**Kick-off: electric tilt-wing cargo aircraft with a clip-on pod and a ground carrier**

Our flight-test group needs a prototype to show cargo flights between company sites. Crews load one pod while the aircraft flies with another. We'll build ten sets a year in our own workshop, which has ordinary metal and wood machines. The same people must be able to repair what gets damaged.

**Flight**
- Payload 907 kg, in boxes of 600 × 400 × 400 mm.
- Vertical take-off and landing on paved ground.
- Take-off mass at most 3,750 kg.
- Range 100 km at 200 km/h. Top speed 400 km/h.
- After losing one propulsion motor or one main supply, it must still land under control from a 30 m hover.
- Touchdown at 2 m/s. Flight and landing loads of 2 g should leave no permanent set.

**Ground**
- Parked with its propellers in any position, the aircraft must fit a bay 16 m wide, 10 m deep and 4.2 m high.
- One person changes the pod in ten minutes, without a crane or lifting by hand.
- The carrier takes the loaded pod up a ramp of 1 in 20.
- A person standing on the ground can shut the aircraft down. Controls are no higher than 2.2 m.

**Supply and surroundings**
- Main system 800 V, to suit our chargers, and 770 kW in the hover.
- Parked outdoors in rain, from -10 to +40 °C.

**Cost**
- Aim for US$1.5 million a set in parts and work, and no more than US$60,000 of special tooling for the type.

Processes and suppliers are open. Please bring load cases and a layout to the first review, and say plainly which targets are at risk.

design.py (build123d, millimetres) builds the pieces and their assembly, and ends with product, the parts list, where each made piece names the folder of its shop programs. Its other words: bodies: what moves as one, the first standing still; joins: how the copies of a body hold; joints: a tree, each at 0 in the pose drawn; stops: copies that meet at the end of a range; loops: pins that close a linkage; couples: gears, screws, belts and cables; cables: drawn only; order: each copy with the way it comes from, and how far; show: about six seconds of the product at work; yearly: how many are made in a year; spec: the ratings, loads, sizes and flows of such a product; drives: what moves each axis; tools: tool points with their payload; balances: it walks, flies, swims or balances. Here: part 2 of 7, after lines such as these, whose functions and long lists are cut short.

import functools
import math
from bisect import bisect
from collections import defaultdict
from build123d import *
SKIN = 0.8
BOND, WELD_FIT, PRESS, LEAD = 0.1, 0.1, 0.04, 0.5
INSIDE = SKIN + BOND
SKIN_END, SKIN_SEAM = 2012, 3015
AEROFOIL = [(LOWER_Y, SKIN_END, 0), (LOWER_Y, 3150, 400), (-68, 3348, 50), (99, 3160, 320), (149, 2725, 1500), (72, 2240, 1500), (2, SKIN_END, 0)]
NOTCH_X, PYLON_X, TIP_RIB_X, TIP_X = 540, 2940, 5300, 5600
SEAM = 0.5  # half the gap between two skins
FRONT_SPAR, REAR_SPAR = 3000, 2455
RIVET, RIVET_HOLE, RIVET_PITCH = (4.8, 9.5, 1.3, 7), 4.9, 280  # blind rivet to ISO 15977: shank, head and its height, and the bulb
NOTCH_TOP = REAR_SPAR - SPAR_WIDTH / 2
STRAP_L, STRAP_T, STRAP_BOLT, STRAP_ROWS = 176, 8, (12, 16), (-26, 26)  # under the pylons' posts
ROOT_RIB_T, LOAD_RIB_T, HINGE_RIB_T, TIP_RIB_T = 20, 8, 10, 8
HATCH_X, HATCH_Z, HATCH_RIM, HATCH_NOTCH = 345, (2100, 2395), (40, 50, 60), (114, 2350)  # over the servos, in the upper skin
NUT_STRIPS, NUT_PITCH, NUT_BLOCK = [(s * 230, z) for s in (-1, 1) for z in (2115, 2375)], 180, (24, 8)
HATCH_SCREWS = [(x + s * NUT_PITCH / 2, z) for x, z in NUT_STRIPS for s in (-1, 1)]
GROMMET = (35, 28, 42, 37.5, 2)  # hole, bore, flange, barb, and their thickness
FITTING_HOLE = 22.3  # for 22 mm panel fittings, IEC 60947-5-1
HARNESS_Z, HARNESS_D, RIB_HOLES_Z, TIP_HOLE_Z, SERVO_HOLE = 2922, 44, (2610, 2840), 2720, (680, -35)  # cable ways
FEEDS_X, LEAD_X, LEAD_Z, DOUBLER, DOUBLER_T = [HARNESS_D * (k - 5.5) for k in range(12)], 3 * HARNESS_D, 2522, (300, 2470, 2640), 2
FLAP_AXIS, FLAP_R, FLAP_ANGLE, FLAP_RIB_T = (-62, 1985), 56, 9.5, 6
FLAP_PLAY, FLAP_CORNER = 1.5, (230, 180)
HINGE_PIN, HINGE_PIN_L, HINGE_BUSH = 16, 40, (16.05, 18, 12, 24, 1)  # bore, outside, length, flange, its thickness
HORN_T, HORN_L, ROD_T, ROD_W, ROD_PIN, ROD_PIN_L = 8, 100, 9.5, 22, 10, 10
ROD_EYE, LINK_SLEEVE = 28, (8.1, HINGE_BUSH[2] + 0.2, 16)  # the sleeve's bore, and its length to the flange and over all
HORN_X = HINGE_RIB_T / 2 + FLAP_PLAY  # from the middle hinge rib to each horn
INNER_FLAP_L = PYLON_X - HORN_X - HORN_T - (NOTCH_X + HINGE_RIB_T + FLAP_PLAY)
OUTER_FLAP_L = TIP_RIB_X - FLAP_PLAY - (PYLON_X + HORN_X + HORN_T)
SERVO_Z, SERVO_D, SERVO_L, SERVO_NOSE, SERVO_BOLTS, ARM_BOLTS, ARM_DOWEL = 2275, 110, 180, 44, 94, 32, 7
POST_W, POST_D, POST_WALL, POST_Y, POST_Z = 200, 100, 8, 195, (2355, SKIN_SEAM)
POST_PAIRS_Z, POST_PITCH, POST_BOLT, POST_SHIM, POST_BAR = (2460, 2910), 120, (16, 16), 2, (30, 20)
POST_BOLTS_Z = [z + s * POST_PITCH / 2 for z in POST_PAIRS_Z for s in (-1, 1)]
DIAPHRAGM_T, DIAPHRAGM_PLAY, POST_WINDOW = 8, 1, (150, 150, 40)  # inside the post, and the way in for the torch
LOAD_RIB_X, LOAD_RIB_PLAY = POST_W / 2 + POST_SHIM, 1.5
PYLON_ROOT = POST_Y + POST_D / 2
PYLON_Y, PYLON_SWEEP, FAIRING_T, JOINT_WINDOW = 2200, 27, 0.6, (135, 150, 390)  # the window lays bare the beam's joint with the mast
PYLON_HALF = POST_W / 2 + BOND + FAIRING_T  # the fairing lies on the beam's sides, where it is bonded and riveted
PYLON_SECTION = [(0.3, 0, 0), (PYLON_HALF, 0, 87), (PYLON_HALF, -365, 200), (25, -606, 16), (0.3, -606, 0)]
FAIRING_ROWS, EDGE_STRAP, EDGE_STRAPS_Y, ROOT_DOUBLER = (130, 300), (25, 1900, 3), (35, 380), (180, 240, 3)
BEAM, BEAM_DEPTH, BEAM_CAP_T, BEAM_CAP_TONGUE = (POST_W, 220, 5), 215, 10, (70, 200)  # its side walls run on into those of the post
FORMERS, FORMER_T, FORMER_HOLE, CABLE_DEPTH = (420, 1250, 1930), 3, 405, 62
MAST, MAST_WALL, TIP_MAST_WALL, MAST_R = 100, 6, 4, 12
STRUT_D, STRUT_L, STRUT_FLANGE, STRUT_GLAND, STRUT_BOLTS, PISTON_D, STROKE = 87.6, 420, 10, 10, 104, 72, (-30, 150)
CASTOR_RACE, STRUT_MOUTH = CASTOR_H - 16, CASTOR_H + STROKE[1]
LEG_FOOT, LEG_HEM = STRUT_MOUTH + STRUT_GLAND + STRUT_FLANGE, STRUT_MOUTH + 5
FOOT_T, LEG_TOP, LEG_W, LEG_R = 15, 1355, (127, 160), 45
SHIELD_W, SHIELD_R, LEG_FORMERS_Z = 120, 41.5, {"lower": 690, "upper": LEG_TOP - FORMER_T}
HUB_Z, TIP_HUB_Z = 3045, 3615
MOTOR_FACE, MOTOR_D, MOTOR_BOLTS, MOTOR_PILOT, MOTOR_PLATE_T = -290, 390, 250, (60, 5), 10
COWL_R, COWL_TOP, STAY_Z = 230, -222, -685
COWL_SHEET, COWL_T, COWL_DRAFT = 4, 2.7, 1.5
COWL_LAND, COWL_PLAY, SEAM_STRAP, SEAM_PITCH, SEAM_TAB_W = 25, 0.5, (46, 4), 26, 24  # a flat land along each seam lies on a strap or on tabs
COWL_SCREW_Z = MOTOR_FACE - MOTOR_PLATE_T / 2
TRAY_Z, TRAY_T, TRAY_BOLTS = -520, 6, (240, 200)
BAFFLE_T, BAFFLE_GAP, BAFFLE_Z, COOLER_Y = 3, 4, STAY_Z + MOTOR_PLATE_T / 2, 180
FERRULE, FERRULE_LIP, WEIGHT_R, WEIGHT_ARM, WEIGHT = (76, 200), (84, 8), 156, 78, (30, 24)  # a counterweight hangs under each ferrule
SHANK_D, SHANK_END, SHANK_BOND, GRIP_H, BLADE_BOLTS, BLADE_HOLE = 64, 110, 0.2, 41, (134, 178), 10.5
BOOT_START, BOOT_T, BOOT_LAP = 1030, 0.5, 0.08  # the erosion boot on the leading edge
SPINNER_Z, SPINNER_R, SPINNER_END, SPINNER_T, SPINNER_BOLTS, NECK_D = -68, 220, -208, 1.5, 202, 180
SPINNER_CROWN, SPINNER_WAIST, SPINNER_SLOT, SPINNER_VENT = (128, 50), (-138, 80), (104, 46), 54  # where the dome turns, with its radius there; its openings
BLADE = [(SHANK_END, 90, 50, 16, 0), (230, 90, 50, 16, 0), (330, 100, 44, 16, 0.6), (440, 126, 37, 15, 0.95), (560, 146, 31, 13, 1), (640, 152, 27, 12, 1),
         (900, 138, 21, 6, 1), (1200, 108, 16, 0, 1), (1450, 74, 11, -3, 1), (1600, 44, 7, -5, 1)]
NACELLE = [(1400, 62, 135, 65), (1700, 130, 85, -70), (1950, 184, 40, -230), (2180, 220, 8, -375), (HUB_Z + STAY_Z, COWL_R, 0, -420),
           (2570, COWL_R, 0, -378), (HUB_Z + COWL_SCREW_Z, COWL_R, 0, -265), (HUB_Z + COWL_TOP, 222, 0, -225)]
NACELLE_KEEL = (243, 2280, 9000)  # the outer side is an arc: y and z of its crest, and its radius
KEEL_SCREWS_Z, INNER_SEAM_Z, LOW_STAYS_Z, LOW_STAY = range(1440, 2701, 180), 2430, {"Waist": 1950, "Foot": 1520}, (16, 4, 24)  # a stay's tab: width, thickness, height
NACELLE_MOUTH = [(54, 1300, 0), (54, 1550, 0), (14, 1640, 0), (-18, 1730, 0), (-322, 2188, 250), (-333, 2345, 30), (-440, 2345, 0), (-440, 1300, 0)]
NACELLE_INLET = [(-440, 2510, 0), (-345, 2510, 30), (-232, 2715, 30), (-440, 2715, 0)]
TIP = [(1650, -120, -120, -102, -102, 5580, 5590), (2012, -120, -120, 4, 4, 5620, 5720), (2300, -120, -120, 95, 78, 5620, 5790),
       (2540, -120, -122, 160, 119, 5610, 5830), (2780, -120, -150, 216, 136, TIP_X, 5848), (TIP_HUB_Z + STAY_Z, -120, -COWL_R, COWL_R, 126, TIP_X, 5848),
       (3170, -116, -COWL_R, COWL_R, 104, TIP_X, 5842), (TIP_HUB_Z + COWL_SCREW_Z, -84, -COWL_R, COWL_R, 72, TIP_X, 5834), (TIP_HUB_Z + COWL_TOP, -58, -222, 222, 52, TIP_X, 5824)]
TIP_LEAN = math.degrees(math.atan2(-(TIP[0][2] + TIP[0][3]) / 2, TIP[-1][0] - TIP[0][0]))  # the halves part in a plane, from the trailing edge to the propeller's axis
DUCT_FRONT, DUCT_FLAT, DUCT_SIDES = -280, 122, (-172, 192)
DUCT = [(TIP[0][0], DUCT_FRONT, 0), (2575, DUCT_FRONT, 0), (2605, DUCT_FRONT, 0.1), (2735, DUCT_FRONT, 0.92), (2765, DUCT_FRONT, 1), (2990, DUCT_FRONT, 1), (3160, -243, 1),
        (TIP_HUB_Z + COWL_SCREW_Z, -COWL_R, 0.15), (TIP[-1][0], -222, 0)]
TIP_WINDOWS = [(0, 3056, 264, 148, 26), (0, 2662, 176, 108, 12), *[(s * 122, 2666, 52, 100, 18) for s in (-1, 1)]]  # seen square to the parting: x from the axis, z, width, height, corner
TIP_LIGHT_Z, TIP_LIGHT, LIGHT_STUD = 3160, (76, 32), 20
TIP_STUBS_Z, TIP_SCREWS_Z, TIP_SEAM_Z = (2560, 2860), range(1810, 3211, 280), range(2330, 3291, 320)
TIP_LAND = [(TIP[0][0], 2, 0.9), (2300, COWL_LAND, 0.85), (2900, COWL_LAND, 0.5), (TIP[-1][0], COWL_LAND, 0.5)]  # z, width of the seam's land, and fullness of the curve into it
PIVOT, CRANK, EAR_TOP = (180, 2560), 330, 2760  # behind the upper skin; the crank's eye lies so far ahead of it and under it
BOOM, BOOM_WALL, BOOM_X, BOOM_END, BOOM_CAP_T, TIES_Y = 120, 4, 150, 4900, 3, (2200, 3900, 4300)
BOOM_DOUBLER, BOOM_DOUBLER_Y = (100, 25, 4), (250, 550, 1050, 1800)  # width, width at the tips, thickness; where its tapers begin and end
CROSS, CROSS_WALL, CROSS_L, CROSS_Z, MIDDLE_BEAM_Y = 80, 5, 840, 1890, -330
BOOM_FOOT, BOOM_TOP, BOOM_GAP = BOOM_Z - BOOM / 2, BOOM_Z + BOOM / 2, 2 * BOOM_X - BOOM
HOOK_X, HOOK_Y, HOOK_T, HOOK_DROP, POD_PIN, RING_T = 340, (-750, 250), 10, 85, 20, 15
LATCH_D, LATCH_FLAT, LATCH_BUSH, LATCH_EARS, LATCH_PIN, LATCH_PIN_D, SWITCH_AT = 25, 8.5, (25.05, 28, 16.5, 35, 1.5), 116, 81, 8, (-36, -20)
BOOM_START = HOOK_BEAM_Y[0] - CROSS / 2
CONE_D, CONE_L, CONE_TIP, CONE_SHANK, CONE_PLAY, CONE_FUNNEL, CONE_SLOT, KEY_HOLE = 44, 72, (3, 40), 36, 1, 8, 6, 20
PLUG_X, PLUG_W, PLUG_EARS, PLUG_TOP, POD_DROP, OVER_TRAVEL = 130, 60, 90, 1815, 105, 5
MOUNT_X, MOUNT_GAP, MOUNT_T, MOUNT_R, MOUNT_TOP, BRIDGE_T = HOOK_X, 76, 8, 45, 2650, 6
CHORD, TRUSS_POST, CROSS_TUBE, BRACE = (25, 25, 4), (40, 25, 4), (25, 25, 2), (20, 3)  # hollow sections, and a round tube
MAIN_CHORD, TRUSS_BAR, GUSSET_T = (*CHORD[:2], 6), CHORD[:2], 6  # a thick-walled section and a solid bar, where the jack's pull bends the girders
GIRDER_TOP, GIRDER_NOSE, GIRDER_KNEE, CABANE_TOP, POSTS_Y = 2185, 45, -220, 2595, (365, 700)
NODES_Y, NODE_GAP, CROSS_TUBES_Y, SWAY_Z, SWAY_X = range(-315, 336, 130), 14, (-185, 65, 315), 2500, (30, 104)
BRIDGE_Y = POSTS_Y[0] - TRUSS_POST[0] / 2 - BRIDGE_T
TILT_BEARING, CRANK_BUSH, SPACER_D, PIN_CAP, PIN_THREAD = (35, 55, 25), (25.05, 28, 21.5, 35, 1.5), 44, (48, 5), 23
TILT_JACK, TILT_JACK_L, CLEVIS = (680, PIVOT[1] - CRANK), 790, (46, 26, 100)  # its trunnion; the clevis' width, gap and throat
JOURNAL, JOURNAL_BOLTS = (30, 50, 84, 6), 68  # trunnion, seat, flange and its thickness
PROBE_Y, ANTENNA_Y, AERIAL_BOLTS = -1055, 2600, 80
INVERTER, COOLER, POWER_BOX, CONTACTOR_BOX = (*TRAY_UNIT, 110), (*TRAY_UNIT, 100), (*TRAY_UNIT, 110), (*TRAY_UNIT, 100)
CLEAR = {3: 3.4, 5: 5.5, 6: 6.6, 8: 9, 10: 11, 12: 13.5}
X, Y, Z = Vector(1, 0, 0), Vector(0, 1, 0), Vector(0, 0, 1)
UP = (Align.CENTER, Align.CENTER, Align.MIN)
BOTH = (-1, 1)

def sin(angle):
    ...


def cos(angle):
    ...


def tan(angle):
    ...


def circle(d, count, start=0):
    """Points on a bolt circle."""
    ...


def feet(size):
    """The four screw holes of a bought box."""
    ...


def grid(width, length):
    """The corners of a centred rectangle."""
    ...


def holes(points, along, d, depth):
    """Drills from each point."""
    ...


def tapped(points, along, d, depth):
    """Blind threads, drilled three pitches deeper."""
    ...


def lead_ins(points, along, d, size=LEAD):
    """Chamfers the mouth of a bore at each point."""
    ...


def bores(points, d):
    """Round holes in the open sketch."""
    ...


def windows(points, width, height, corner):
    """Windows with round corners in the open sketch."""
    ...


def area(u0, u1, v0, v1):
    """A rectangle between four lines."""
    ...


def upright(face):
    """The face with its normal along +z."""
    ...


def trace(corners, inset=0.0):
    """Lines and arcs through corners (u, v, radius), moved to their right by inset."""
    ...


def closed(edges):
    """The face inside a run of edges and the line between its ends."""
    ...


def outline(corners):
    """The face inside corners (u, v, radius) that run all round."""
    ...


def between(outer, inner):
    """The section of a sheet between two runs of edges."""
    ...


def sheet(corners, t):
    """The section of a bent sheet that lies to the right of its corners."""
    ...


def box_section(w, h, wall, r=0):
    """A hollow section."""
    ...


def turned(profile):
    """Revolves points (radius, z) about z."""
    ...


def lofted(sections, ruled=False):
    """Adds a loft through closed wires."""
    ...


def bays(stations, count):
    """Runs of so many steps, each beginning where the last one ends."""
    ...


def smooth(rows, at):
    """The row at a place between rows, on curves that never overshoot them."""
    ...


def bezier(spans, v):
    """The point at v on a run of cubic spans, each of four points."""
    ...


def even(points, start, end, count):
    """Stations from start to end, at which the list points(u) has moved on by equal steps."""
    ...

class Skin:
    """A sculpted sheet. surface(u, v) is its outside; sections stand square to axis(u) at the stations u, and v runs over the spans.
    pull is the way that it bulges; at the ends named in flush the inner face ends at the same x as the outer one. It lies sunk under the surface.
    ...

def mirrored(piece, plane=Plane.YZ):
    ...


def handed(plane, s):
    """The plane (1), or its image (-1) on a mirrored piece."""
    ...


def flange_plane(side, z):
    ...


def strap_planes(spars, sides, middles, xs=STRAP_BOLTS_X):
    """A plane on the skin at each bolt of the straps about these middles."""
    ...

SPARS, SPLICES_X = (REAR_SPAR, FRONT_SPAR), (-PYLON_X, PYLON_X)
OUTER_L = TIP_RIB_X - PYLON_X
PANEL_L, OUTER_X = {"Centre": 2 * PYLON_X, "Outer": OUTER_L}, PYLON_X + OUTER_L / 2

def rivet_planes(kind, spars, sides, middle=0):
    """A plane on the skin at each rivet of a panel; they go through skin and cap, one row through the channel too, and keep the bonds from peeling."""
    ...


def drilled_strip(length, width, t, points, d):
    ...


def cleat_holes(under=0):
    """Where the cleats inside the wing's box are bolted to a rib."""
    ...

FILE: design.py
def skin_strip(z0, z1, y0, y1):
    """The part of the skin's section inside four lines."""
    return upright(sheet(AEROFOIL, SKIN).intersect(area(y0, y1, z0, z1)).faces()[0])


def nose_skin(kind, splices):
    with BuildPart() as piece:
        extrude(Plane.YZ * skin_strip(SKIN_SEAM + SEAM, 3400, -200, 200), PANEL_L[kind] / 2 - SEAM, both=True)
        pierced(rivet_planes(kind, [FRONT_SPAR], BOTH), RIVET_HOLE)
        pierced(strap_planes([FRONT_SPAR], BOTH, splices), STRAP_BOLT[0] + 0.5)
    return piece.part


def hatch_planes(x, places=HATCH_SCREWS):
    """A plane on the upper skin at each of these places round the hatch about x."""
    planes = []
    for u, z in places:
        a, b = (Vector(x + u, *corner[:2]) for corner in (AEROFOIL[-2:] if z < AEROFOIL[-2][1] else AEROFOIL[-3:-1]))
        planes.append(Plane(a + (b - a) * ((z - a.Z) / (b.Z - a.Z)), X, X.cross(b - a)))
    return planes


def pierced(planes, d=CLEAR[5], depth=3):
    """Holes square through a skin."""
    with Locations(*planes):
        Cylinder(d / 2, 2 * depth, mode=Mode.SUBTRACT)


def cable_planes():
    """A plane on the upper skin at each hole for the cables from the frame; these cross the tilt axis, and keep their length."""
    return [Plane(flange_plane(1, z).location * Pos(x, 0)) for z, xs in ((PIVOT[1], FEEDS_X), (LEAD_Z, (-LEAD_X, LEAD_X))) for x in xs]


def make_cable_doubler():
    ends = [flange_plane(1, z).offset(20 * k).origin for z, ways in zip(DOUBLER[1:], (BOTH, BOTH[::-1])) for k in ways]
    section = between(trace(AEROFOIL, -BOND - DOUBLER_T), trace(AEROFOIL, -BOND)).intersect(outline([(p.Y, p.Z, 0) for p in ends])).faces()[0]
    with BuildPart() as piece:
        extrude(Plane.YZ * upright(section), DOUBLER[0], both=True)
        pierced(cable_planes(), GROMMET[0])
    return piece.part


def make_servo_hatch():
    section = between(trace(AEROFOIL, -INSIDE), trace(AEROFOIL, -BOND)).intersect(area(0, 200, *HATCH_Z)).faces()[0]
    with BuildPart() as piece:
        extrude(Plane.YZ * upright(section), HATCH_X, both=True)
        extrude(Plane.XZ * area(-HATCH_NOTCH[0], HATCH_NOTCH[0], HATCH_NOTCH[1], SKIN_SEAM), -200, mode=Mode.SUBTRACT)
        pierced(hatch_planes(0))
    return piece.part


def box_skin(side, x0, x1):
    """The lower (-1) or upper (1) skin from x0 to x1, with its slots at the pylons."""
    with BuildPart() as piece:
        extrude(Plane.YZ.offset(x0 + SEAM) * skin_strip(0, SKIN_SEAM - SEAM, -50, 200 * side), x1 - x0 - 2 * SEAM)
        with BuildSketch(Plane.XZ):
            add(area(-NOTCH_X, NOTCH_X, 0, NOTCH_TOP))
            if side > 0:
                add([area(s * MOUNT_X - TILT_BEARING[2] / 2 - 1, s * MOUNT_X + TILT_BEARING[2] / 2 + 1, 0, EAR_TOP) for s in BOTH])
            for x in SPLICES_X:
                add([area(x + s * (LOAD_RIB_X - 1), x + s * (LOAD_RIB_X + LOAD_RIB_T + 1), POST_Z[0] - 2, 3100) for s in BOTH])
                add(area(x - HARNESS_D, x + HARNESS_D, HARNESS_Z - HARNESS_D / 2, HARNESS_Z + HARNESS_D / 2))
                if side < 0:
                    add(area(x - 2 * HORN_X - HORN_T, x + 2 * HORN_X + HORN_T, 0, SERVO_Z + 55))
                else:
                    add(area(x - HATCH_X + HATCH_RIM[0], x + HATCH_X - HATCH_RIM[0], HATCH_Z[0] + HATCH_RIM[1], HATCH_Z[1] - HATCH_RIM[2]))
        extrude(amount=200, both=True, mode=Mode.SUBTRACT)
        pierced(strap_planes(SPARS, [side], SPLICES_X), STRAP_BOLT[0] + 0.5)
        pierced(rivet_planes("Outer" if x0 > 0 else "Centre", SPARS, [side], (x0 + x1) / 2), RIVET_HOLE)
        if side > 0:
            pierced(hatch_planes(-PYLON_X) + hatch_planes(PYLON_X))
            pierced(cable_planes(), GROMMET[0])
    return piece.part


def make_centre_nose_skin():
    return nose_skin("Centre", SPLICES_X)


def make_port_nose_skin():
    return nose_skin("Outer", [-OUTER_L / 2])


def make_starboard_nose_skin():
    return mirrored(make_port_nose_skin())


def make_centre_lower_skin():
    return box_skin(-1, -PYLON_X, PYLON_X)


def make_centre_upper_skin():
    return box_skin(1, -PYLON_X, PYLON_X)


def make_port_lower_skin():
    return box_skin(-1, PYLON_X, TIP_RIB_X)


def make_starboard_lower_skin():
    return mirrored(make_port_lower_skin())


def make_port_upper_skin():
    return box_skin(1, PYLON_X, TIP_RIB_X)


def make_starboard_upper_skin():
    return mirrored(make_port_upper_skin())


# ---------------------------------------------------------------- control surfaces: x is the hinge, the chord runs along -z
def teardrop(radius, angle, flat, inset=0.0):
    """A round nose and two flats that close in at angle."""
    r = radius - inset
    side, end = (r * cos(angle), -r * sin(angle)), (r * cos(angle) - flat * sin(angle), -r * sin(angle) - flat * cos(angle))
    other = lambda p: (-p[0], p[1])
    return [Edge.make_line(other(end), other(side)), Edge.make_three_point_arc(other(side), (0, r), side), Edge.make_line(side, end)]


def surface_section(radius, angle, t):
    """The slit at its trailing edge is bonded shut."""
    flat = ((radius - t) * cos(angle) - 0.2) / sin(angle)
    return between(teardrop(radius, angle, flat), teardrop(radius, angle, flat, t))


def make_outer_flaperon_skin():
    with BuildPart() as piece:
        extrude(Plane.YZ * surface_section(FLAP_R, FLAP_ANGLE, SKIN), OUTER_FLAP_L)
    return piece.part


def make_inner_flaperon_skin():
    """Its inner corner is cut away to pass over the pod."""
    with BuildPart() as piece:
        extrude(Plane.YZ * surface_section(FLAP_R, FLAP_ANGLE, SKIN), INNER_FLAP_L)
        with BuildSketch(Plane.XZ):
            Polygon((0, -FLAP_CORNER[1]), (0, -340), (FLAP_CORNER[0], -340), align=None)
        extrude(amount=FLAP_R, both=True, mode=Mode.SUBTRACT)
    return piece.part


def flap_rib(flat):
    with BuildPart() as piece:
        with BuildSketch(Plane.YZ):
            add(closed(teardrop(FLAP_R, FLAP_ANGLE, flat, INSIDE)))
            bores([(0, 0)], HINGE_BUSH[1])
            bores([(0, -85)], 56)
        extrude(amount=FLAP_RIB_T)
    return piece.part


def make_flaperon_rib():
    return flap_rib(290)


def make_short_flaperon_rib():
    return flap_rib(FLAP_CORNER[1] - 15)


def make_horn():
    """The flaperon's end plate, with the lever that the push rod holds."""
    with BuildPart() as piece:
        with BuildSketch(Plane.YZ):
            add(closed(teardrop(FLAP_R, FLAP_ANGLE, 300)))
            lever = outline([(0, -40, 0), (-HORN_L - 14, -12, 11), (-HORN_L - 14, 12, 11), (0, 28, 0)])
            add(lever, rotation=FLAP_ANGLE)
            bores([(0, 0)], HINGE_BUSH[1])
            bores([(-HORN_L * cos(FLAP_ANGLE), -HORN_L * sin(FLAP_ANGLE))], 8)
        extrude(amount=HORN_T / 2, both=True)
    return piece.part


ARM_SCREWS = [point for k, point in enumerate(circle(ARM_BOLTS, 8)) if k % 4]


def make_servo_arm():
    """The two dowels of the servo's flange carry the torque."""
    with BuildPart() as piece:
        with BuildSketch(Plane.YZ):
            add(outline([(26, -26, 22), (-HORN_L - 14, -12, 11), (-HORN_L - 14, 12, 11), (26, 26, 22)]))
            bores([(-HORN_L, 0)], 8)
            bores(ARM_SCREWS, CLEAR[6])
            bores(circle(ARM_BOLTS, 2), ARM_DOWEL)
        extrude(amount=HORN_T / 2, both=True)
    return piece.part


def make_push_rod():
    length = SERVO_Z - FLAP_AXIS[1]
    eyes = circle(length, 2, 90)
    with BuildPart() as piece:
        with BuildSketch(Plane.YZ):
            SlotCenterToCenter(length, ROD_W, rotation=90)
            with Locations(*eyes):
                Circle(ROD_EYE / 2)
            bores(eyes, HINGE_BUSH[1])
        extrude(amount=ROD_T / 2, both=True)
    return piece.part


def make_link_sleeve():
    """A screw clamps it end-on to the lever; the push rod's bush turns on it, behind its flange."""
    (bore, seat, length), rim = LINK_SLEEVE, HINGE_BUSH[3]
    with BuildPart() as piece:
        turned([(bore / 2, 0), (HINGE_PIN / 2, 0), (HINGE_PIN / 2, seat), (rim / 2, seat), (rim / 2, length), (bore / 2, length)])
    return piece.part


# ---------------------------------------------------------------- wing tips
TIP_EDGE, TIP_PARTING = TIP_RIB_X + TIP_RIB_T, Plane(Pos(TIP_X, 0, TIP[-1][0]) * Rot(90 - TIP_LEAN, 0, 0))
TIP_STATIONS = [TIP[0][0] + (TIP[-1][0] - TIP[0][0]) * k / 24 for k in range(25)]


@functools.cache
def tip_skin(side):
    """The lower (-1) or upper (1) half of the tip with its nacelle. A land lies along the rib, and another along the seam."""

    def surface(z, v):
        low_edge, low, high, high_edge, crown_x, tip_x = smooth(TIP, z)
        (edge, crown), parting = (low_edge, low) if side < 0 else (high_edge, high), (z - TIP[-1][0]) * tan(TIP_LEAN)
        land, fullness = smooth(TIP_LAND, z)
        rib = [Vector(TIP_EDGE + x, edge, z) for x in (BOND, COWL_LAND, COWL_LAND + 45)]
        draft = tan(COWL_DRAFT) - side * tan(TIP_LEAN) * (smooth(TIP, z + 1)[-1] - tip_x)
        seam = [Vector(tip_x - y * draft, parting + side * y, z) for y in (land + fullness * (abs(crown - parting) - land), land, 0.3)]
        if not 1 < v < 7:
            return bezier([straight(*rib[:2])], v) if v < 4 else bezier([straight(*seam[1:])], v - 7)
        point = bezier([[*rib[1:], (crown_x - 190, crown, z), (crown_x, crown, z)], [(crown_x, crown, z), (crown_x + 0.55 * (tip_x - crown_x), crown, z), *seam[:2]]], (v - 1) / 3)
        front, share = smooth(DUCT, z)
        # round the box: x from the axis, y, and the handle of the curve there
        box = [(DUCT_SIDES[0], edge + 0.4 * (front - edge), 4, -36), (-DUCT_FLAT, front, 42, 0), (0, front, 40, 0), (DUCT_FLAT, front, 46, 0), (DUCT_SIDES[1], 0.6 * front, 15, 40)]
        nodes = [(rib[1], X * 70), *[(Vector(TIP_X + x, y, z), Vector(dx, dy)) for x, y, dx, dy in box], (seam[1], Vector(tan(COWL_DRAFT), 1) * 40)]
        return point + (bezier([[a, a + p, b - q, b] for (a, p), (b, q) in zip(nodes, nodes[1:])], v - 1) - point) * (share * (side < 0))

    stations = even(lambda z: [Vector(0, 3 * surface(z, 4).Y, z)], TIP[0][0], TIP[-1][0], 64) if side < 0 else TIP_STATIONS
    return Skin(surface, lambda z: Z, stations, 8, Y * side, COWL_T, flush=(0,), bay=4)


def tip_seams(side):
    return [seam_plane(tip_skin(side), z, 8, TIP_LEAN) for z in TIP_SEAM_Z]


def tip_tabs(side):
    """A plane on the tip's outside at each screw beside the rib."""
    return [tip_skin(side).plane(z, (NUT_BLOCK[0] / 2 - BOND) / (COWL_LAND - BOND)) for z in TIP_SCREWS_Z]


def tip_screws(side):
    """Six along the rib, two into the mast's stays and four along the seam."""
    return tip_tabs(side) + [Plane(tip_skin(side).surface(TIP_HUB_Z + z, 4), X, Y * side) for z in (COWL_SCREW_Z, STAY_Z)] + [seam_screw(seam) for seam in tip_seams(side)]


def light_seat(s):
    """A plane on the lower half's outside, beside the parting."""
    return handed(tip_skin(-1).plane(TIP_LIGHT_Z, 7.3), s)


def tip_windows():
    """Cooling air goes in at the duct's shoulder, and out between two vanes in its step."""
    with BuildSketch(TIP_PARTING) as openings:
        for x, z, width, height, corner in TIP_WINDOWS:
            with Locations((x, z - TIP[-1][0])):
                RectangleRounded(width, height, corner)
    return openings.sketch


def tip_shell(side):
    """A half, with its trailing end cut square to the parting."""
    for wires in bays(tip_skin(side).wires(), tip_skin(side).bay):
        lofted(wires)
    pierced(tip_screws(side), depth=2 * COWL_T)
    split(bisect_by=Plane((TIP_X, TIP[0][3], TIP[0][0] + SEAM), X, TIP_PARTING.y_dir))


@functools.cache
def make_port_lower_tip():
    with BuildPart() as piece:
        tip_shell(-1)
        extrude(tip_windows(), 10 - DUCT_FRONT, mode=Mode.SUBTRACT)
        pierced([light_seat(1)], FITTING_HOLE, 2 * COWL_T)
    return piece.part


@functools.cache
def make_port_upper_tip():
    with BuildPart() as piece:
        tip_shell(1)
        split(bisect_by=Plane(TIP_PARTING.origin, X, TIP_PARTING.y_dir).offset(-SEAM), keep=Keep.BOTTOM)
    return piece.part


def make_starboard_lower_tip():
    return mirrored(make_port_lower_tip())


def make_starboard_upper_tip():
    return mirrored(make_port_upper_tip())


def make_tip_rib():
    with BuildPart() as piece:
        with BuildSketch(Plane.YZ):
            with BuildLine():
                lower, upper = (Spline([(smooth(TIP, z)[column], z) for z in TIP_STATIONS]) for column in (0, 3))
                Line(lower @ 0, upper @ 0)
                Line(lower @ 1, upper @ 1)
            make_face()
            bores([(0, TIP_HOLE_Z), (-15, 3130)], 160)
            bores([(-25, 2280)], 130)
            bores([FLAP_AXIS], HINGE_PIN - PRESS)
            bores(cleat_holes(), CLEAR[10])
        extrude(amount=TIP_RIB_T / 2, both=True)
    return piece.part


def mast(length, wall=TIP_MAST_WALL):
    with BuildPart() as piece:
        extrude(box_section(MAST, MAST, wall, MAST_R), length)
    return piece.part


TIP_STUB_L = TIP_X - MAST / 2 - TIP_EDGE
TIP_MAST_Z = (TIP_STUBS_Z[0] - MAST / 2 - 10, TIP_HUB_Z + MOTOR_FACE - MOTOR_PLATE_T)


def make_tip_stub():
    return mast(TIP_STUB_L)


def make_tip_mast():
    return mast(TIP_MAST_Z[1] - TIP_MAST_Z[0])


# ---------------------------------------------------------------- pylons, legs and nacelles
# Along a pylon: y runs down its upper edge from the root, z lies square to that.
PYLON_LINE = Pos(0, PYLON_ROOT, POST_Z[1]) * Rot(-PYLON_SWEEP, 0, 0)
PYLON_RUN = PYLON_Y - MAST / 2 - PYLON_ROOT
PYLON_L, BEAM_L = PYLON_RUN / cos(PYLON_SWEEP), (PYLON_RUN - BEAM_CAP_T) / cos(PYLON_SWEEP)
LEG_MAST_Z = (LEG_FOOT + FOOT_T, HUB_Z + MOTOR_FACE - MOTOR_PLATE_T)
BEAM_ROOT_Z, BEAM_ROOT_H = POST_Z[1] - BEAM_DEPTH / cos(PYLON_SWEEP), BEAM[1] / cos(PYLON_SWEEP)


def make_pylon_post():
    """Its bolt holes are reamed together with those of the load ribs. The diaphragms are welded through the window, which faces the wing."""
    with BuildPart() as piece:
        extrude(Plane.XY.offset(POST_Z[0]) * box_section(POST_W, POST_D, POST_WALL), POST_Z[1] - POST_Z[0])
        holes([(-POST_W / 2, 0, z) for z in POST_BOLTS_Z], X, POST_BOLT[0], POST_W)
        holes([(s * HARNESS_D / 2, -POST_D / 2, HARNESS_Z) for s in BOTH], Y, GROMMET[0], POST_D)
        with BuildSketch(Plane.XZ), Locations((0, BEAM_ROOT_Z)):
            RectangleRounded(*POST_WINDOW)
        extrude(amount=POST_D / 2, mode=Mode.SUBTRACT)
    return piece.part


def make_post_diaphragm():
    """It backs the post's wall behind a flange of the beam. Its notches pass the nut bars, and drain the post."""
    width, depth = POST_W - 2 * POST_WALL, POST_D - 2 * POST_WALL
    with BuildPart() as piece:
        with BuildSketch():
            Rectangle(width - WELD_FIT, depth - WELD_FIT)
            windows(circle(width, 2), 2 * (POST_BAR[1] + DIAPHRAGM_PLAY), POST_BAR[0] + 2 * DIAPHRAGM_PLAY, 2 * DIAPHRAGM_PLAY)
        extrude(amount=DIAPHRAGM_T / 2, both=True)
    return piece.part


def make_post_nut_bar():
    return drilled_strip(POST_PITCH + POST_BAR[0], *POST_BAR, circle(POST_PITCH, 2), 12)


def make_post_shim():
    """Drawn at its nominal thickness; the gauge is picked to fill the gap that is found."""
    return drilled_strip(POST_PITCH + 60, 60, POST_SHIM, circle(POST_PITCH, 2), POST_BOLT[0] + 0.5)


def swept(section, start, end):
    """Extrudes a section along y, between two upright cuts that lean by the pylon's sweep."""
    extrude(Plane.XZ.offset(400) * section, -(end + 800))
    lean = Vector(0, cos(PYLON_SWEEP), sin(PYLON_SWEEP))
    split(bisect_by=Plane((0, start, 0), z_dir=lean), keep=Keep.TOP)
    split(bisect_by=Plane((0, end, 0), z_dir=lean), keep=Keep.BOTTOM)


BEAM_PLACE = Pos(0, BEAM_DEPTH * tan(PYLON_SWEEP), -BEAM_DEPTH)


def fairing_rivets(side):
    return [Plane((side * PYLON_HALF, depth * tan(PYLON_SWEEP) + RIVET_PITCH * (k + 0.6), -depth), Y, X * side) for depth in FAIRING_ROWS for k in range(7)]


def make_pylon_beam():
    """At its root the flanges have doublers, and the diaphragms in the post spread their load over the whole weld."""
    with BuildPart() as piece:
        swept(box_section(*BEAM), 0, BEAM_L)
        holes([plane.origin - BEAM_PLACE.position for plane in fairing_rivets(-1)], X, RIVET_HOLE, 2 * PYLON_HALF)
    return piece.part


def make_root_doubler():
    """It tapers, so that the beam takes its load over by degrees."""
    width, length, t = ROOT_DOUBLER
    side = [(width / 2, 0, 0), (width / 2, length / 2, 40), (width / 6, length, 20)]
    with BuildPart() as piece:
        extrude(outline(side + [(-u, v, r) for u, v, r in side[::-1]]), t / 2, both=True)
    return piece.part


def make_edge_strap():
    """It backs a seam of the fairing, and both halves are bonded to it."""
    with BuildPart() as piece:
        Box(*EDGE_STRAP, align=(Align.CENTER, Align.MIN, Align.CENTER))
    return piece.part


def make_beam_cap():
    """It joins the pylon's beam to the narrower mast, and its tongue doubles the mast where that bends most; the holes vent the beam."""
    high, (tip, length) = BEAM_ROOT_H / 2, BEAM_CAP_TONGUE
    side = [(tip / 2, -high - length), (BEAM[0] / 2, -high), (BEAM[0] / 2, high)]
    with BuildPart() as piece:
        with BuildSketch(Plane.XZ):
            Polygon(*side, *[(-x, z) for x, z in side[::-1]], align=None)
            bores(circle(145, 2), 20)
        extrude(amount=-BEAM_CAP_T)
    return piece.part


def pylon_outline(inset):
    half = PYLON_SECTION[1:-1]
    return upright(Face(Wire(trace([(0, 0, 0), *half, *[(-u, v, r) for u, v, r in half[::-1]], (0, 0, 0)], inset))).clean())


def pylon_former(face, end, depth, d):
    """What lies inside the fairing between a face of the beam and an edge."""
    with BuildPart() as piece:
        with BuildSketch(Plane.XZ):
            add(pylon_outline(FAIRING_T + BOND))
            add(area(-POST_W, POST_W, -face, -end), mode=Mode.INTERSECT)
            bores([(0, -depth)], d)
            with Locations((0, -end)):
                Rectangle(EDGE_STRAP[0] + WELD_FIT, 2 * (FAIRING_T + BOND + EDGE_STRAP[2]), mode=Mode.SUBTRACT)
        extrude(amount=FORMER_T / 2, both=True)
    return piece.part


def make_upper_pylon_former():
    return pylon_former(BEAM_DEPTH - BEAM[1] / 2, 0, CABLE_DEPTH, 72)


def make_lower_pylon_former():
    return pylon_former(BEAM_DEPTH + BEAM[1] / 2, -PYLON_SECTION[-1][1], FORMER_HOLE, 110)


def make_right_pylon_fairing():
    with BuildPart() as piece:
        swept(sheet(PYLON_SECTION, FAIRING_T), 1, PYLON_L - 2)
        with Locations((0, PYLON_L, 0)):
            Box(130, 400, 60, mode=Mode.SUBTRACT)  # the cables rise into the nacelle here
        with BuildSketch(Plane.YZ):
            length, *depths = JOINT_WINDOW
            Polygon(*[(PYLON_L + depth * tan(PYLON_SWEEP) + s * length, -depth) for s in BOTH for depth in depths[::-s]], align=None)
        extrude(amount=POST_W, mode=Mode.SUBTRACT)
        pierced(fairing_rivets(1), RIVET_HOLE)
    return piece.part


def make_left_pylon_fairing():
    return mirrored(make_right_pylon_fairing())


def make_leg_mast():
    """A drift of 0.5 g at the castor brings 110 MPa to the end of its weld."""
    return mast(LEG_MAST_Z[1] - LEG_MAST_Z[0], MAST_WALL)

def leg_width(z):
    return LEG_W[0] + (LEG_W[1] - LEG_W[0]) * (z - LEG_HEM) / (LEG_TOP - LEG_HEM)


def make_leg_foot():
    with BuildPart() as piece:
        with BuildSketch():
            RectangleRounded(MAST, MAST, MAST_R)
            bores([(0, 0)], MAST - 2 * MAST_WALL)
            bores(circle(STRUT_BOLTS, 4, 45), 8)
        extrude(amount=FOOT_T)
    return piece.part


def leg_former(z):
    width = leg_width(z) - 2 * INSIDE
    with BuildPart() as piece:
        with BuildSketch():
            RectangleRounded(width, width, LEG_R - INSIDE)
            RectangleRounded(MAST + WELD_FIT, MAST + WELD_FIT, MAST_R, mode=Mode.SUBTRACT)
        extrude(amount=FORMER_T)
    return piece.part


def make_leg_former():
    return leg_former(LEG_FORMERS_Z["upper"])


def make_lower_leg_former():
    return leg_former(LEG_FORMERS_Z["lower"])


def make_strut_shield():
    """Two of them carry the leg's fairing on down to the castor, and slide up inside it as the strut gives."""
    half = SHIELD_W / 2
    with BuildPart() as piece:
        extrude(sheet([(0.3, half, 0), (half, half, SHIELD_R), (half, -half, SHIELD_R), (0.3, -half, 0)], SKIN), LEG_HEM - STROKE[0] + 10 - CASTOR_RACE)
    return piece.part


def tapered(first, last):
    """The solid with flat faces between two polygons whose sides are parallel."""
    sides = [[a, b, d, c] for a, b, c, d in zip(first, first[1:] + first[:1], last, last[1:] + last[:1])]
    return Solid(Shell([Face(Wire.make_polygon(corners)) for corners in (first, last, *sides)])).fix()


def leg_body(inset):
    square = lambda z: [Vector(u, v, z) for u, v in circle((leg_width(z) - 2 * inset) * math.sqrt(2), 4, 45)]
    body = tapered(square(LEG_HEM - 10 - inset), square(LEG_TOP + 10 + inset))
    return body.fillet(LEG_R - inset, body.edges().sort_by(SortBy.LENGTH)[-4:])


def make_leg_fairing():
    with BuildPart() as piece:
        add(leg_body(0))
        add(leg_body(SKIN), mode=Mode.SUBTRACT)
        with Locations((0.3, 0, LEG_HEM)):
            Box(LEG_W[1], 2 * LEG_W[1], LEG_TOP - LEG_HEM, align=(Align.MIN, Align.CENTER, Align.MIN), mode=Mode.INTERSECT)
    return piece.part


def straight(a, b):
    """A line as a cubic span."""
    return [Vector(a) + (Vector(b) - Vector(a)) * (k / 3) for k in range(4)]


def keel_y(z):
    crest, middle, radius = NACELLE_KEEL
    return crest - radius + math.sqrt(radius ** 2 - (z - middle) ** 2)


@functools.cache
def nacelle_skin():
    def surface(z, v):
        (half, widest, inner), outer = smooth(NACELLE, z), keel_y(z)
        front, back = ([(x, y - way * x * tan(COWL_DRAFT), z) for x in (0.3, COWL_LAND, 0.5 * (half + COWL_LAND))] for y, way in ((outer, 1), (inner, -1)))
        return bezier([straight(*front[:2]), [*front[1:], (half, widest + 0.55 * (outer - widest), z), (half, widest, z)],
                       [(half, widest, z), (half, widest + 0.5 * (inner - widest), z), *back[:0:-1]], straight(*back[1::-1])], v)

    low, high = NACELLE[0][0], NACELLE[-1][0]
    return Skin(surface, lambda z: Z, [low + (high - low) * k / 30 for k in range(31)], 4, X, COWL_T)


def seam_plane(skin, z, v, lean=0):
    """A plane on the seam between two halves, with x across it."""
    along, across = skin.surface(z + 0.01, v) - skin.surface(z - 0.01, v), skin.pull.rotate(Axis.X, -lean)
    normal = across.cross(along).normalized()
    normal *= math.copysign(1, normal.dot(skin.plane(z, v).z_dir))
    return Plane(skin.surface(z, v) - across * 0.3, across, normal)


def seam_screw(seam):
    """A plane on the land beside a seam, where its screw bears."""
    return Plane(seam.location * Pos(SEAM_PITCH / 2, 0, -SEAM_PITCH / 2 * tan(COWL_DRAFT)))


SEAM_SUNK, TAB_SUNK = COWL_T + BOND + SEAM_STRAP[0] / 2 * tan(COWL_DRAFT), COWL_T + 1.5 * BOND  # from a seam's crest to the strap or tab under it


def nacelle_screws():
    """A plane on a half's outside at each screw: four down its side into the mast's stays, eight along the outer seam and one at the inner."""
    skin = nacelle_skin()
    side = [skin.plane(z, 2) for z in (HUB_Z + COWL_SCREW_Z, HUB_Z + STAY_Z, *LOW_STAYS_Z.values())]
    return side + [seam_screw(seam_plane(skin, z, v)) for z, v in (*[(z, 0) for z in KEEL_SCREWS_Z], (INNER_SEAM_Z, 4))]


@functools.cache
def make_right_nacelle():
    with BuildPart() as piece:
        lofted(nacelle_skin().wires())
        with BuildSketch(Plane.YZ):  # the mouth that the pylon and the mast go in by
            add([outline(NACELLE_MOUTH), outline(NACELLE_INLET)])
        extrude(amount=COWL_R, mode=Mode.SUBTRACT)
        pierced(nacelle_screws(), depth=2 * COWL_T)
    return piece.part


def make_left_nacelle():
    return mirrored(make_right_nacelle())


def make_seam_strap():
    """It joins the two halves of a nacelle along their whole outer seam."""
    (crest, middle, radius), (width, t) = NACELLE_KEEL, SEAM_STRAP
    start, end = (math.degrees(math.asin((z - middle) / radius)) for z in (KEEL_SCREWS_Z[0] - 25, KEEL_SCREWS_Z[-1] + 25))
    axis, face = Axis((0, crest - radius, middle), X), crest - SEAM_SUNK
    screws = [seam_screw(seam_plane(nacelle_skin(), z, 0)) for z in KEEL_SCREWS_Z]
    with BuildPart() as piece:
        revolve((Plane.XY.offset(middle) * area(-width / 2, width / 2, face - t, face)).rotate(axis, start), axis, end - start)
        extrude(piece.faces().sort_by(Axis.Z)[0], 10)
        pierced([handed(plane, s) for plane in screws for s in BOTH], 5, 10)
    return piece.part


def make_seam_tab():
    """It is creased to the draft of the two lands."""
    (width, t), rise = SEAM_STRAP, SEAM_STRAP[0] / 2 * tan(COWL_DRAFT)
    with BuildPart() as piece:
        extrude(Plane.XZ * sheet([(-width / 2, -rise, 0), (0, 0, 2.5 * t), (width / 2, -rise, 0)], t), SEAM_TAB_W / 2, both=True)
        pierced(circle(SEAM_PITCH, 2), 5, 2 * t)
    return piece.part


def low_stay(z):
    """A bracket on the mast; its two tabs are bent to the nacelle's taper."""
    (width, t, high), seat = LOW_STAY, nacelle_skin().plane(z, 2).offset(-COWL_T - COWL_PLAY)
    up, y = seat.z_dir.cross(Y).normalized(), seat.origin.Y
    top, knee = seat.origin + up * (width / 2 + 2), seat.origin - up * high
    side = [(MAST / 2 + 5, min(y - 40, MAST / 2)), (knee.X - 20, y - width / 2), (COWL_R, y - width / 2), (COWL_R, y + width / 2), (knee.X - 20, y + width / 2), (MAST / 2 - 10, max(y + 20, MAST / 2 + 25))]
    with BuildPart() as piece:
        extrude(Plane.XZ * sheet([(top.X, top.Z, 0), (knee.X, knee.Z, 2.5 * t), (-knee.X, knee.Z, 2.5 * t), (-top.X, top.Z, 0)], t), -COWL_R)
        with BuildSketch(Plane.XY.offset(z)):
            Polygon(*side, *[(-u, v) for u, v in side[::-1]], align=None)
            windows([(0, 0)], MAST + WELD_FIT, MAST + WELD_FIT, MAST_R)
        extrude(amount=2 * high, both=True, mode=Mode.INTERSECT)
        pierced([handed(Plane(seat.origin, Y, Y.cross(up)), s) for s in BOTH], 5, 2 * t)
    return piece.part


def make_waist_stay():
    return low_stay(LOW_STAYS_Z["Waist"])


def make_foot_stay():
    return low_stay(LOW_STAYS_Z["Foot"])


# ---------------------------------------------------------------- propulsion unit
COWL_SEAT, HOSE_HOLES = COWL_R - COWL_T - COWL_PLAY, circle(180, 2)


def feed_holes():
    """The places over and under the inverter's two power sockets."""
    return [(s * socket_pitch(INVERTER), -MAST / 2 - TRAY_T - INVERTER[2] / 3) for s in BOTH]


def make_motor_plate():
    """Its ears carry the nacelle: those along x on a pylon, and those along y at a tip."""
    with BuildPart() as piece:
        with BuildSketch():
            Circle(MOTOR_BOLTS / 2 + 22)
            with PolarLocations(0, 2, angular_range=180):
                Rectangle(2 * COWL_R, 24)
            Circle(COWL_SEAT, mode=Mode.INTERSECT)
            bores(circle(MOTOR_BOLTS, 8, 22.5), CLEAR[10])
            bores([(0, 0)], MOTOR_PILOT[0] + 0.3)
            bores(HOSE_HOLES + feed_holes(), 32)
        extrude(amount=-MOTOR_PLATE_T)
        for u, v in circle(2, 4):
            tapped([(u * COWL_SEAT, v * COWL_SEAT, -MOTOR_PLATE_T / 2)], (-u, -v, 0), 5, 14)
    return piece.part


def cowl_stay(reach):
    """Two arms from the mast to the nacelle's halves; reach is that of the one along +x."""
    with BuildPart() as piece:
        with BuildSketch():
            side = [(-COWL_SEAT, 8, 0), (-55, 66, 60), (55, 66, 60), (reach, 8, 0)]
            add(outline(side + [(u, -v, r) for u, v, r in side[::-1]]))
            RectangleRounded(MAST + WELD_FIT, MAST + WELD_FIT, MAST_R, mode=Mode.SUBTRACT)
            bores(circle(200, 2), 50)
        extrude(amount=MOTOR_PLATE_T / 2, both=True)
        tapped([(-COWL_SEAT, 0, 0)], X, 5, 14)
        tapped([(reach, 0, 0)], -X, 5, 14)
    return piece.part


def make_cowl_stay():
    return cowl_stay(COWL_SEAT)


def make_tip_stay():
    return cowl_stay(COWL_SEAT - COWL_R - DUCT_FRONT)


def make_unit_tray():
    with BuildPart() as piece:
        with BuildSketch():
            RectangleRounded(TRAY_BOLTS[0] + 30, TRAY_BOLTS[1] + 30, 14)
            bores(grid(*TRAY_BOLTS), 5)
            windows(circle(MAST + 36, 2, 90), 200, 50, 15)  # a cooler's air passes here, beside the mast
        extrude(amount=TRAY_T)
    return piece.part


def make_baffle():
    """It parts a nacelle's inlet from its outlet, so that the air must go through the cooler; +y is toward the wing."""
    half, _, inner, outer = (abs(size) - COWL_T - BAFFLE_GAP for size in (*smooth(NACELLE, HUB_Z + BAFFLE_Z), keel_y(HUB_Z + BAFFLE_Z) - SEAM_STRAP[1]))
    with BuildPart() as piece:
        with BuildSketch():
            with BuildLine():
                for s in BOTH:
                    Bezier((0, -outer), (0.55 * s * half, -outer), (s * half, -0.55 * outer), (s * half, 0))
                    Bezier((0, inner), (0.55 * s * half, inner), (s * half, 0.5 * inner), (s * half, 0))
            make_face()
            windows([(0, 0)], MAST + WELD_FIT, MAST + WELD_FIT, MAST_R)
            windows([(0, COOLER_Y)], COOLER[0] - 16, COOLER[1] - 24, 10)
            bores(shifted(feet(COOLER), (0, COOLER_Y)), 5)
            bores(feed_holes(), GROMMET[0])
        extrude(amount=BAFFLE_T)
    return piece.part


SPINNER_LINE = [(NECK_D / 2 + 0.5, SPINNER_Z + SPINNER_T, 0), (SPINNER_CROWN[0], SPINNER_Z + SPINNER_T, SPINNER_CROWN[1]), (SPINNER_R, *SPINNER_WAIST), (SPINNER_R, SPINNER_END, 0)]


def spinner_openings():
    """The counterweights swing in the four slots; the round vents between them cool the rotor."""
    with BuildSketch() as openings:
        with PolarLocations(WEIGHT_R, 4):
            SlotOverall(*SPINNER_SLOT, rotation=90)
        with PolarLocations(WEIGHT_R + 4, 4, 45):
            Circle(SPINNER_VENT / 2)
    return openings.sketch


def make_spinner():
    with BuildPart() as piece:
        revolve(Plane.XZ * sheet(SPINNER_LINE, SPINNER_T), Axis.Z)
        extrude(spinner_openings(), SPINNER_END, mode=Mode.SUBTRACT)
        holes([(u, v, SPINNER_Z + SPINNER_T) for u, v in circle(SPINNER_BOLTS, 4, 45)], -Z, CLEAR[6], SPINNER_T)
    return piece.part


BLADE_STATIONS, TRAILING_T = [*range(BLADE[1][0], 630, 30), *range(650, BLADE[-1][0] + 1, 95)], 2.4


def blade_edges(radius):
    """Back, nose, face and trailing edge of a section: from the round shank to a cambered aerofoil whose nose points to +y."""
    (c, t, pitch, blend), h = smooth(BLADE, radius), TRAILING_T / 2
    quarter = [Vector(0, 1, 0), Vector(0, 1, -4 / 3 * tan(22.5)), Vector(0, 4 / 3 * tan(22.5), -1)]
    shank = [point.rotate(Axis.X, 135 - 90 * k) * (SHANK_D / 2) for k in range(4) for point in quarter]
    foil = [(-0.55 * c, h), (-0.3 * c, 0.42 * t), (-0.08 * c, 0.62 * t), (0.15 * c, 0.62 * t), (0.55 * c, 0.62 * t), (0.55 * c, -0.38 * t), (0.15 * c, -0.38 * t),
            (-0.08 * c, -0.38 * t), (-0.3 * c, -0.16 * t), (-0.55 * c, -h), (-0.55 * c - h, -0.8 * h), (-0.55 * c - h, 0.7 * h)]
    points = [X * radius + (a * (1 - blend) + Vector(0, *b) * blend).rotate(Axis.X, pitch) for a, b in zip(shank, foil)]
    return [Edge.make_bezier(*(points * 2)[k:k + 4]) for k in (0, 3, 6, 9)]


@functools.cache
def make_anticlockwise_blade():
    """At the hover's pitch four give 6.3 kN at 1,250 rpm and 9.4 kN at 1,500. At that speed a blade pulls with 36 kN, 2 MPa in the shank's bond, and its coning
    takes half of the thrust's bending off the shank."""
    with BuildPart() as piece:
        for stations in ((SHANK_END, BLADE_STATIONS[0]), *bays(BLADE_STATIONS, 3)):
            lofted([Wire(blade_edges(radius)) for radius in stations])
        holes([(r, 0, GRIP_H) for r in BLADE_BOLTS], -Z, BLADE_HOLE, 2 * GRIP_H)
    return piece.part


def make_clockwise_blade():
    return mirrored(make_anticlockwise_blade(), Plane.XZ)


def boot_section(radius):
    nose = blade_edges(radius)[1]
    shares = [0.5 + (0.5 - BOOT_LAP) * math.copysign((k / 8) ** 2, k) for k in range(-8, 9)]
    inner, outer = (Edge.make_spline([nose @ u + X.cross(nose % u) * off for u in shares], parameters=list(range(17))) for off in (BOND, BOND + BOOT_T))
    return Wire([inner, Edge.make_line(inner @ 1, outer @ 1), outer, Edge.make_line(outer @ 0, inner @ 0)])


@functools.cache
def make_anticlockwise_boot():
    """It keeps rain and grit off the leading edge."""
    with BuildPart() as piece:
        for sections in bays([boot_section(radius) for radius in BLADE_STATIONS if radius >= BOOT_START], 3):
            lofted(sections)
    return piece.part


def make_clockwise_boot():
    return mirrored(make_anticlockwise_boot(), Plane.XZ)


# ---------------------------------------------------------------- centre frame
def box_bar(section, length, plane=Plane.XY):
    """A length of hollow section, centred on the plane."""
    extrude(plane * box_section(*section), length / 2, both=True)


def make_boom():
    with BuildPart() as piece:
        box_bar((BOOM, BOOM, BOOM_WALL), BOOM_END - BOOM_START)
        holes([(s * AERIAL_BOLTS / 2, -BOOM / 2, ANTENNA_Y - (BOOM_START + BOOM_END) / 2) for s in BOTH], Y, 5, BOOM_WALL)
    return piece.part


def make_boom_doubler():
    """A strip inside the boom's flange, which bridges the welds of jack beam and tray. It is bonded in after welding, under an air bag."""
    wide, tip, t = BOOM_DOUBLER
    side = [(w / 2, y) for w, y in zip((tip, wide, wide, tip), BOOM_DOUBLER_Y)]
    with BuildPart() as piece:
        with BuildSketch():
            Polygon(*side, *[(-x, y) for x, y in side[::-1]], align=None)
        extrude(amount=t / 2, both=True)
    return piece.part


def make_boom_cap():
    with BuildPart() as piece:
        Box(BOOM, BOOM, BOOM_CAP_T, align=UP)
    return piece.part


def make_boom_tie():
    with BuildPart() as piece:
        box_bar((CROSS, CROSS, CROSS_WALL), BOOM_GAP)
    return piece.part


def hook_beam(plug):
    """Its outer wall, toward -y, takes the latch bushes and the hook switches."""
    with BuildPart() as piece:
        box_bar((CROSS, CROSS, CROSS_WALL), CROSS_L, Plane.YZ)
        holes([(s * HOOK_X, -CROSS / 2, 0) for s in BOTH], Y, LATCH_BUSH[1], CROSS)
        lead_ins([(s * HOOK_X, -CROSS / 2, 0) for s in BOTH], Y, LATCH_BUSH[1])
        holes([(s * (HOOK_X + SWITCH_AT[0]), -CROSS / 2, SWITCH_AT[1]) for s in BOTH], Y, 12, CROSS_WALL)
        holes([(0, 0, -CROSS / 2)], Z, CONE_SHANK, CROSS)
        if plug:
            holes([(k * PLUG_X + s * PLUG_EARS / 2, 0, -CROSS / 2) for s in BOTH for k in BOTH], Z, 5, CROSS_WALL)
    return piece.part


def make_front_beam():
    return hook_beam(False)


def make_rear_beam():
    return hook_beam(True)


def make_middle_beam():
    with BuildPart() as piece:
        box_bar((CROSS, CROSS, CROSS_WALL), CROSS_L, Plane.YZ)
        holes([(s * HOOK_X, -CROSS / 2, 0) for s in BOTH], Y, LATCH_BUSH[1], CROSS)
        holes([(s * HOOK_X + k * LATCH_EARS / 2, -CROSS / 2, 0) for s in BOTH for k in BOTH], Y, CLEAR[10], CROSS_WALL)
    return piece.part


def make_jack_beam():
    with BuildPart() as piece:
        box_bar((CROSS, CROSS, CROSS_WALL), CROSS_L, Plane.YZ)
    return piece.part


MOUNT_W, MOUNT_INSIDE, JOURNAL_SCREWS = MOUNT_GAP + 2 * MOUNT_T, MOUNT_X - MOUNT_GAP / 2 - MOUNT_T, circle(JOURNAL_BOLTS, 3, 60)
GIRDERS_X = [MOUNT_X + k * (MOUNT_W + CHORD[1]) / 2 for k in BOTH]
GIRDER_FOOT, GIRDER_SOFFIT, GIRDER_END, GIRDER_INSIDE = BOOM_FOOT + CHORD[0], GIRDER_TOP - CHORD[0], POSTS_Y[1] + TRUSS_POST[0] / 2, MOUNT_INSIDE - CHORD[1]
CHORDS_Z = (BOOM_FOOT + CHORD[0] / 2, GIRDER_TOP - CHORD[0] / 2)
NOSE_CHORD = (Vector(BOOM_START + CHORD[0], GIRDER_FOOT + GIRDER_NOSE - 15), Vector(GIRDER_KNEE, CHORDS_Z[1]))
KNEE_CUT = 90 + (NOSE_CHORD[1] - NOSE_CHORD[0]).get_angle(X) / 2
# A member of the truss: its section, its two ends in its plane, and the slopes of the faces that it butts on.
# Two girders stand on each side, with crank and jack between them.
TRUSS = {
    "Lower chord": (MAIN_CHORD, (BOOM_START, CHORDS_Z[0]), (GIRDER_END, CHORDS_Z[0]), 90, 90),
    "Upper chord": (MAIN_CHORD, NOSE_CHORD[1], (GIRDER_END, CHORDS_Z[1]), KNEE_CUT, 90),
    "Nose chord": (CHORD, *NOSE_CHORD, 90, KNEE_CUT),
    "Nose post": (CHORD, *[(BOOM_START + CHORD[0] / 2, GIRDER_FOOT + z) for z in (0, GIRDER_NOSE)], 0, 0),
    "Girder post": (TRUSS_POST, (0, GIRDER_FOOT), (0, GIRDER_SOFFIT), 0, 0),
    "Girder brace": (BRACE, (NODE_GAP, GIRDER_FOOT), (NODES_Y.step - NODE_GAP, GIRDER_SOFFIT), 0, 0),
    "Rear diagonal": (TRUSS_BAR, (POSTS_Y[0] + 45, GIRDER_FOOT), (POSTS_Y[1] - 60, GIRDER_SOFFIT), 0, 0),
    "Cabane post": (TRUSS_POST, (POSTS_Y[0], GIRDER_TOP), (POSTS_Y[0], CABANE_TOP), 0, 0),
    "Cabane brace": (TRUSS_BAR, (POSTS_Y[0] + 40, GIRDER_TOP), (POSTS_Y[0] + 130, CABANE_TOP), 0, 0),
    "Cabane head": (CHORD, *[(POSTS_Y[0] + y, CABANE_TOP + CHORD[0] / 2) for y in (-TRUSS_POST[0] / 2, 185)], 90, 90),
    "Cross tube": (CROSS_TUBE, (-GIRDER_INSIDE, 0), (GIRDER_INSIDE, 0), 90, 90),
    "Girder tie": (BRACE, (-MOUNT_W / 2, 0), (MOUNT_W / 2, 0), 90, 90),
    "Plan brace": (BRACE, (GIRDER_INSIDE - 25, CROSS_TUBE[0] / 2), (20, CROSS_TUBES_Y[1] - CROSS_TUBES_Y[0] - CROSS_TUBE[0] / 2), 0, 0),
    "Sway brace": (BRACE, (SWAY_X[0], BOOM_TOP), (SWAY_X[1], SWAY_Z - CROSS_TUBE[1] / 2), 0, 0),
}
CABANE_APEX = TRUSS["Cabane brace"][2][0] + NODE_GAP + 2


def member_line(name):
    """Where a member lies in its plane, its length, and the mitres of its ends."""
    _, start, end, *faces = TRUSS[name]
    run = Vector(end) - Vector(start)
    slope = math.degrees(math.atan2(run.Y, run.X))
    return Pos(Vector(start)) * Rot(0, 0, slope), run.length, [(slope - face) % 180 - 90 for face in faces]


def make_member(name):
    section, (_, length, mitres) = TRUSS[name][0], member_line(name)
    with BuildPart() as piece:
        with BuildSketch(Plane.YZ.offset(-section[0])):
            if section == BRACE:
                Circle(BRACE[0] / 2)
                bores([(0, 0)], BRACE[0] - 2 * BRACE[1])
            elif section == TRUSS_BAR:
                Rectangle(*section)
            else:
                add(box_section(*section))
        extrude(amount=length + 2 * section[0])
        for x, mitre, keep in zip((0, length), mitres, (Keep.TOP, Keep.BOTTOM)):
            split(bisect_by=Plane((x, 0, 0), z_dir=(cos(mitre), -sin(mitre), 0)), keep=keep)
    return piece.part


def make_girder_gusset():
    """It lies beside the post under the cabane, and ties together the members that meet at both of its ends."""
    low, waist, high = BOOM_FOOT + GUSSET_T, (GIRDER_FOOT + GIRDER_SOFFIT) / 2, GIRDER_TOP + 105
    front = [(-75, low, 0), (-75, GIRDER_FOOT, 0), (-25, waist - 20, 30), (-75, GIRDER_SOFFIT - 50, 0), (-75, GIRDER_TOP - GUSSET_T, 0), (-14, high, 0)]
    rear = [(67, high, 0), (85, GIRDER_TOP, 0), (85, GIRDER_SOFFIT, 0), (35, waist, 30), (95, GIRDER_FOOT + 45, 0), (95, low, 0)]
    with BuildPart() as piece:
        with BuildSketch():
            add(outline(front + rear))
        extrude(amount=GUSSET_T / 2, both=True)
    return piece.part


LUG_HOLES = [(POSTS_Y[0] + 55, PIVOT[1] - 20), (PIVOT[0] + 100, PIVOT[1] + 10)]  # for the welding jig


def make_pivot_lug():
    """It reaches from the cabane round the rear spar to the pivot; all four are bored in line after welding."""
    (y, z), throat, end = PIVOT, BRIDGE_Y + BRIDGE_T, TRUSS["Cabane head"][2][0]
    with BuildPart() as piece:
        with BuildSketch():
            add(outline([(throat, z - 90, 0), (throat, z - 60, 15), (y - 42, z - 42, 40), (y - 42, z + 36, 40), (throat + 70, MOUNT_TOP, 80), (end, MOUNT_TOP - 20, 10), (end, z + 10, 10),
                         (throat + 85, z - 90, 20)]))
            with Locations(PIVOT):
                Circle(MOUNT_R)
            bores([PIVOT], TILT_BEARING[0])
            bores(LUG_HOLES, CLEAR[10])
        extrude(amount=MOUNT_T / 2, both=True)
    return piece.part


def make_jack_lug():
    """The jack's trunnion goes in by the slot."""
    (y, z), slot = TILT_JACK, JOURNAL[0] / 2 + 1
    with BuildPart() as piece:
        with BuildSketch():
            add(outline([(y - 110, z - 120, 15), (y - 110, z + 60, 30), (y + 55, z + 60, 40), (y + 55, z - 120, 15)]))
            add(area(y, y + 55, z - slot, z + slot), mode=Mode.SUBTRACT)
            bores([TILT_JACK], JOURNAL[1] + 0.2)
            bores(shifted(JOURNAL_SCREWS, TILT_JACK), 6)
        extrude(amount=MOUNT_T / 2, both=True)
    return piece.part


BRIDGE_HOLES = [(x, PIVOT[1] + 30) for x in FEEDS_X] + [(s * LEAD_X, PIVOT[1] - 15) for s in BOTH]


def make_cable_bridge():
    """It ties the pivot lugs together, and holds the cables where they leave the frame."""
    with BuildPart() as piece:
        with BuildSketch(Plane.XZ):
            add(area(-MOUNT_INSIDE, MOUNT_INSIDE, SWAY_Z + 15, MOUNT_TOP - 20))
            bores(BRIDGE_HOLES, GROMMET[0])
        extrude(amount=-BRIDGE_T)
    return piece.part


def make_mount_gusset():
    with BuildPart() as piece:
        with BuildSketch():
            Polygon((0, 0), (0, -130), (-12, -130), (-120, -12), (-120, 0), align=None)
        extrude(amount=BRIDGE_T / 2, both=True)
    return piece.part


def pin_profile(bore, grip):
    """A headed pin from its tip, which ends short of the stack, so that the screw draws it tight."""
    radius, head, end = bore / 2 - 0.015, bore / 2 + 5, 0.5 - grip
    return [(radius - 1, end), (radius, end + 1), (radius, 0), (head, 0), (head, 5)]


def headed_pin(bore, grip):
    profile = pin_profile(bore, grip)
    with BuildPart() as piece:
        turned([(0, profile[0][1]), *profile, (0, profile[-1][1])])
        tapped([(0, 0, profile[0][1])], Z, 10, PIN_THREAD)
    return piece.part


def make_tilt_pin():
    return headed_pin(TILT_BEARING[0], MOUNT_W)


def make_crank_pin():
    return headed_pin(round(CRANK_BUSH[0]), CLEVIS[0])


def make_pin_cap():
    with BuildPart() as piece:
        with BuildSketch():
            Circle(PIN_CAP[0] / 2)
            bores([(0, 0)], CLEAR[10])
        extrude(amount=PIN_CAP[1])
    return piece.part


SPACER_L = (MOUNT_GAP - TILT_BEARING[2]) / 2


def make_tilt_spacer():
    """It is faced to the gap that is found."""
    with BuildPart() as piece:
        inner = TILT_BEARING[0] / 2 + 0.1
        turned([(inner + LEAD, 0), (SPACER_D / 2, 0), (SPACER_D / 2, SPACER_L), (inner, SPACER_L), (inner, LEAD)])
    return piece.part


def make_trunnion_bush():
    bore, seat, rim, t = JOURNAL[0] / 2, JOURNAL[1] / 2, JOURNAL[2] / 2, JOURNAL[3]
    with BuildPart() as piece:
        turned([(bore + LEAD, -MOUNT_T), (seat - LEAD, -MOUNT_T), (seat, LEAD - MOUNT_T), (seat, 0), (rim, 0), (rim, t), (bore, t), (bore, LEAD - MOUNT_T)])
        holes(at_height(JOURNAL_SCREWS, 0), Z, CLEAR[6], t)
    return piece.part
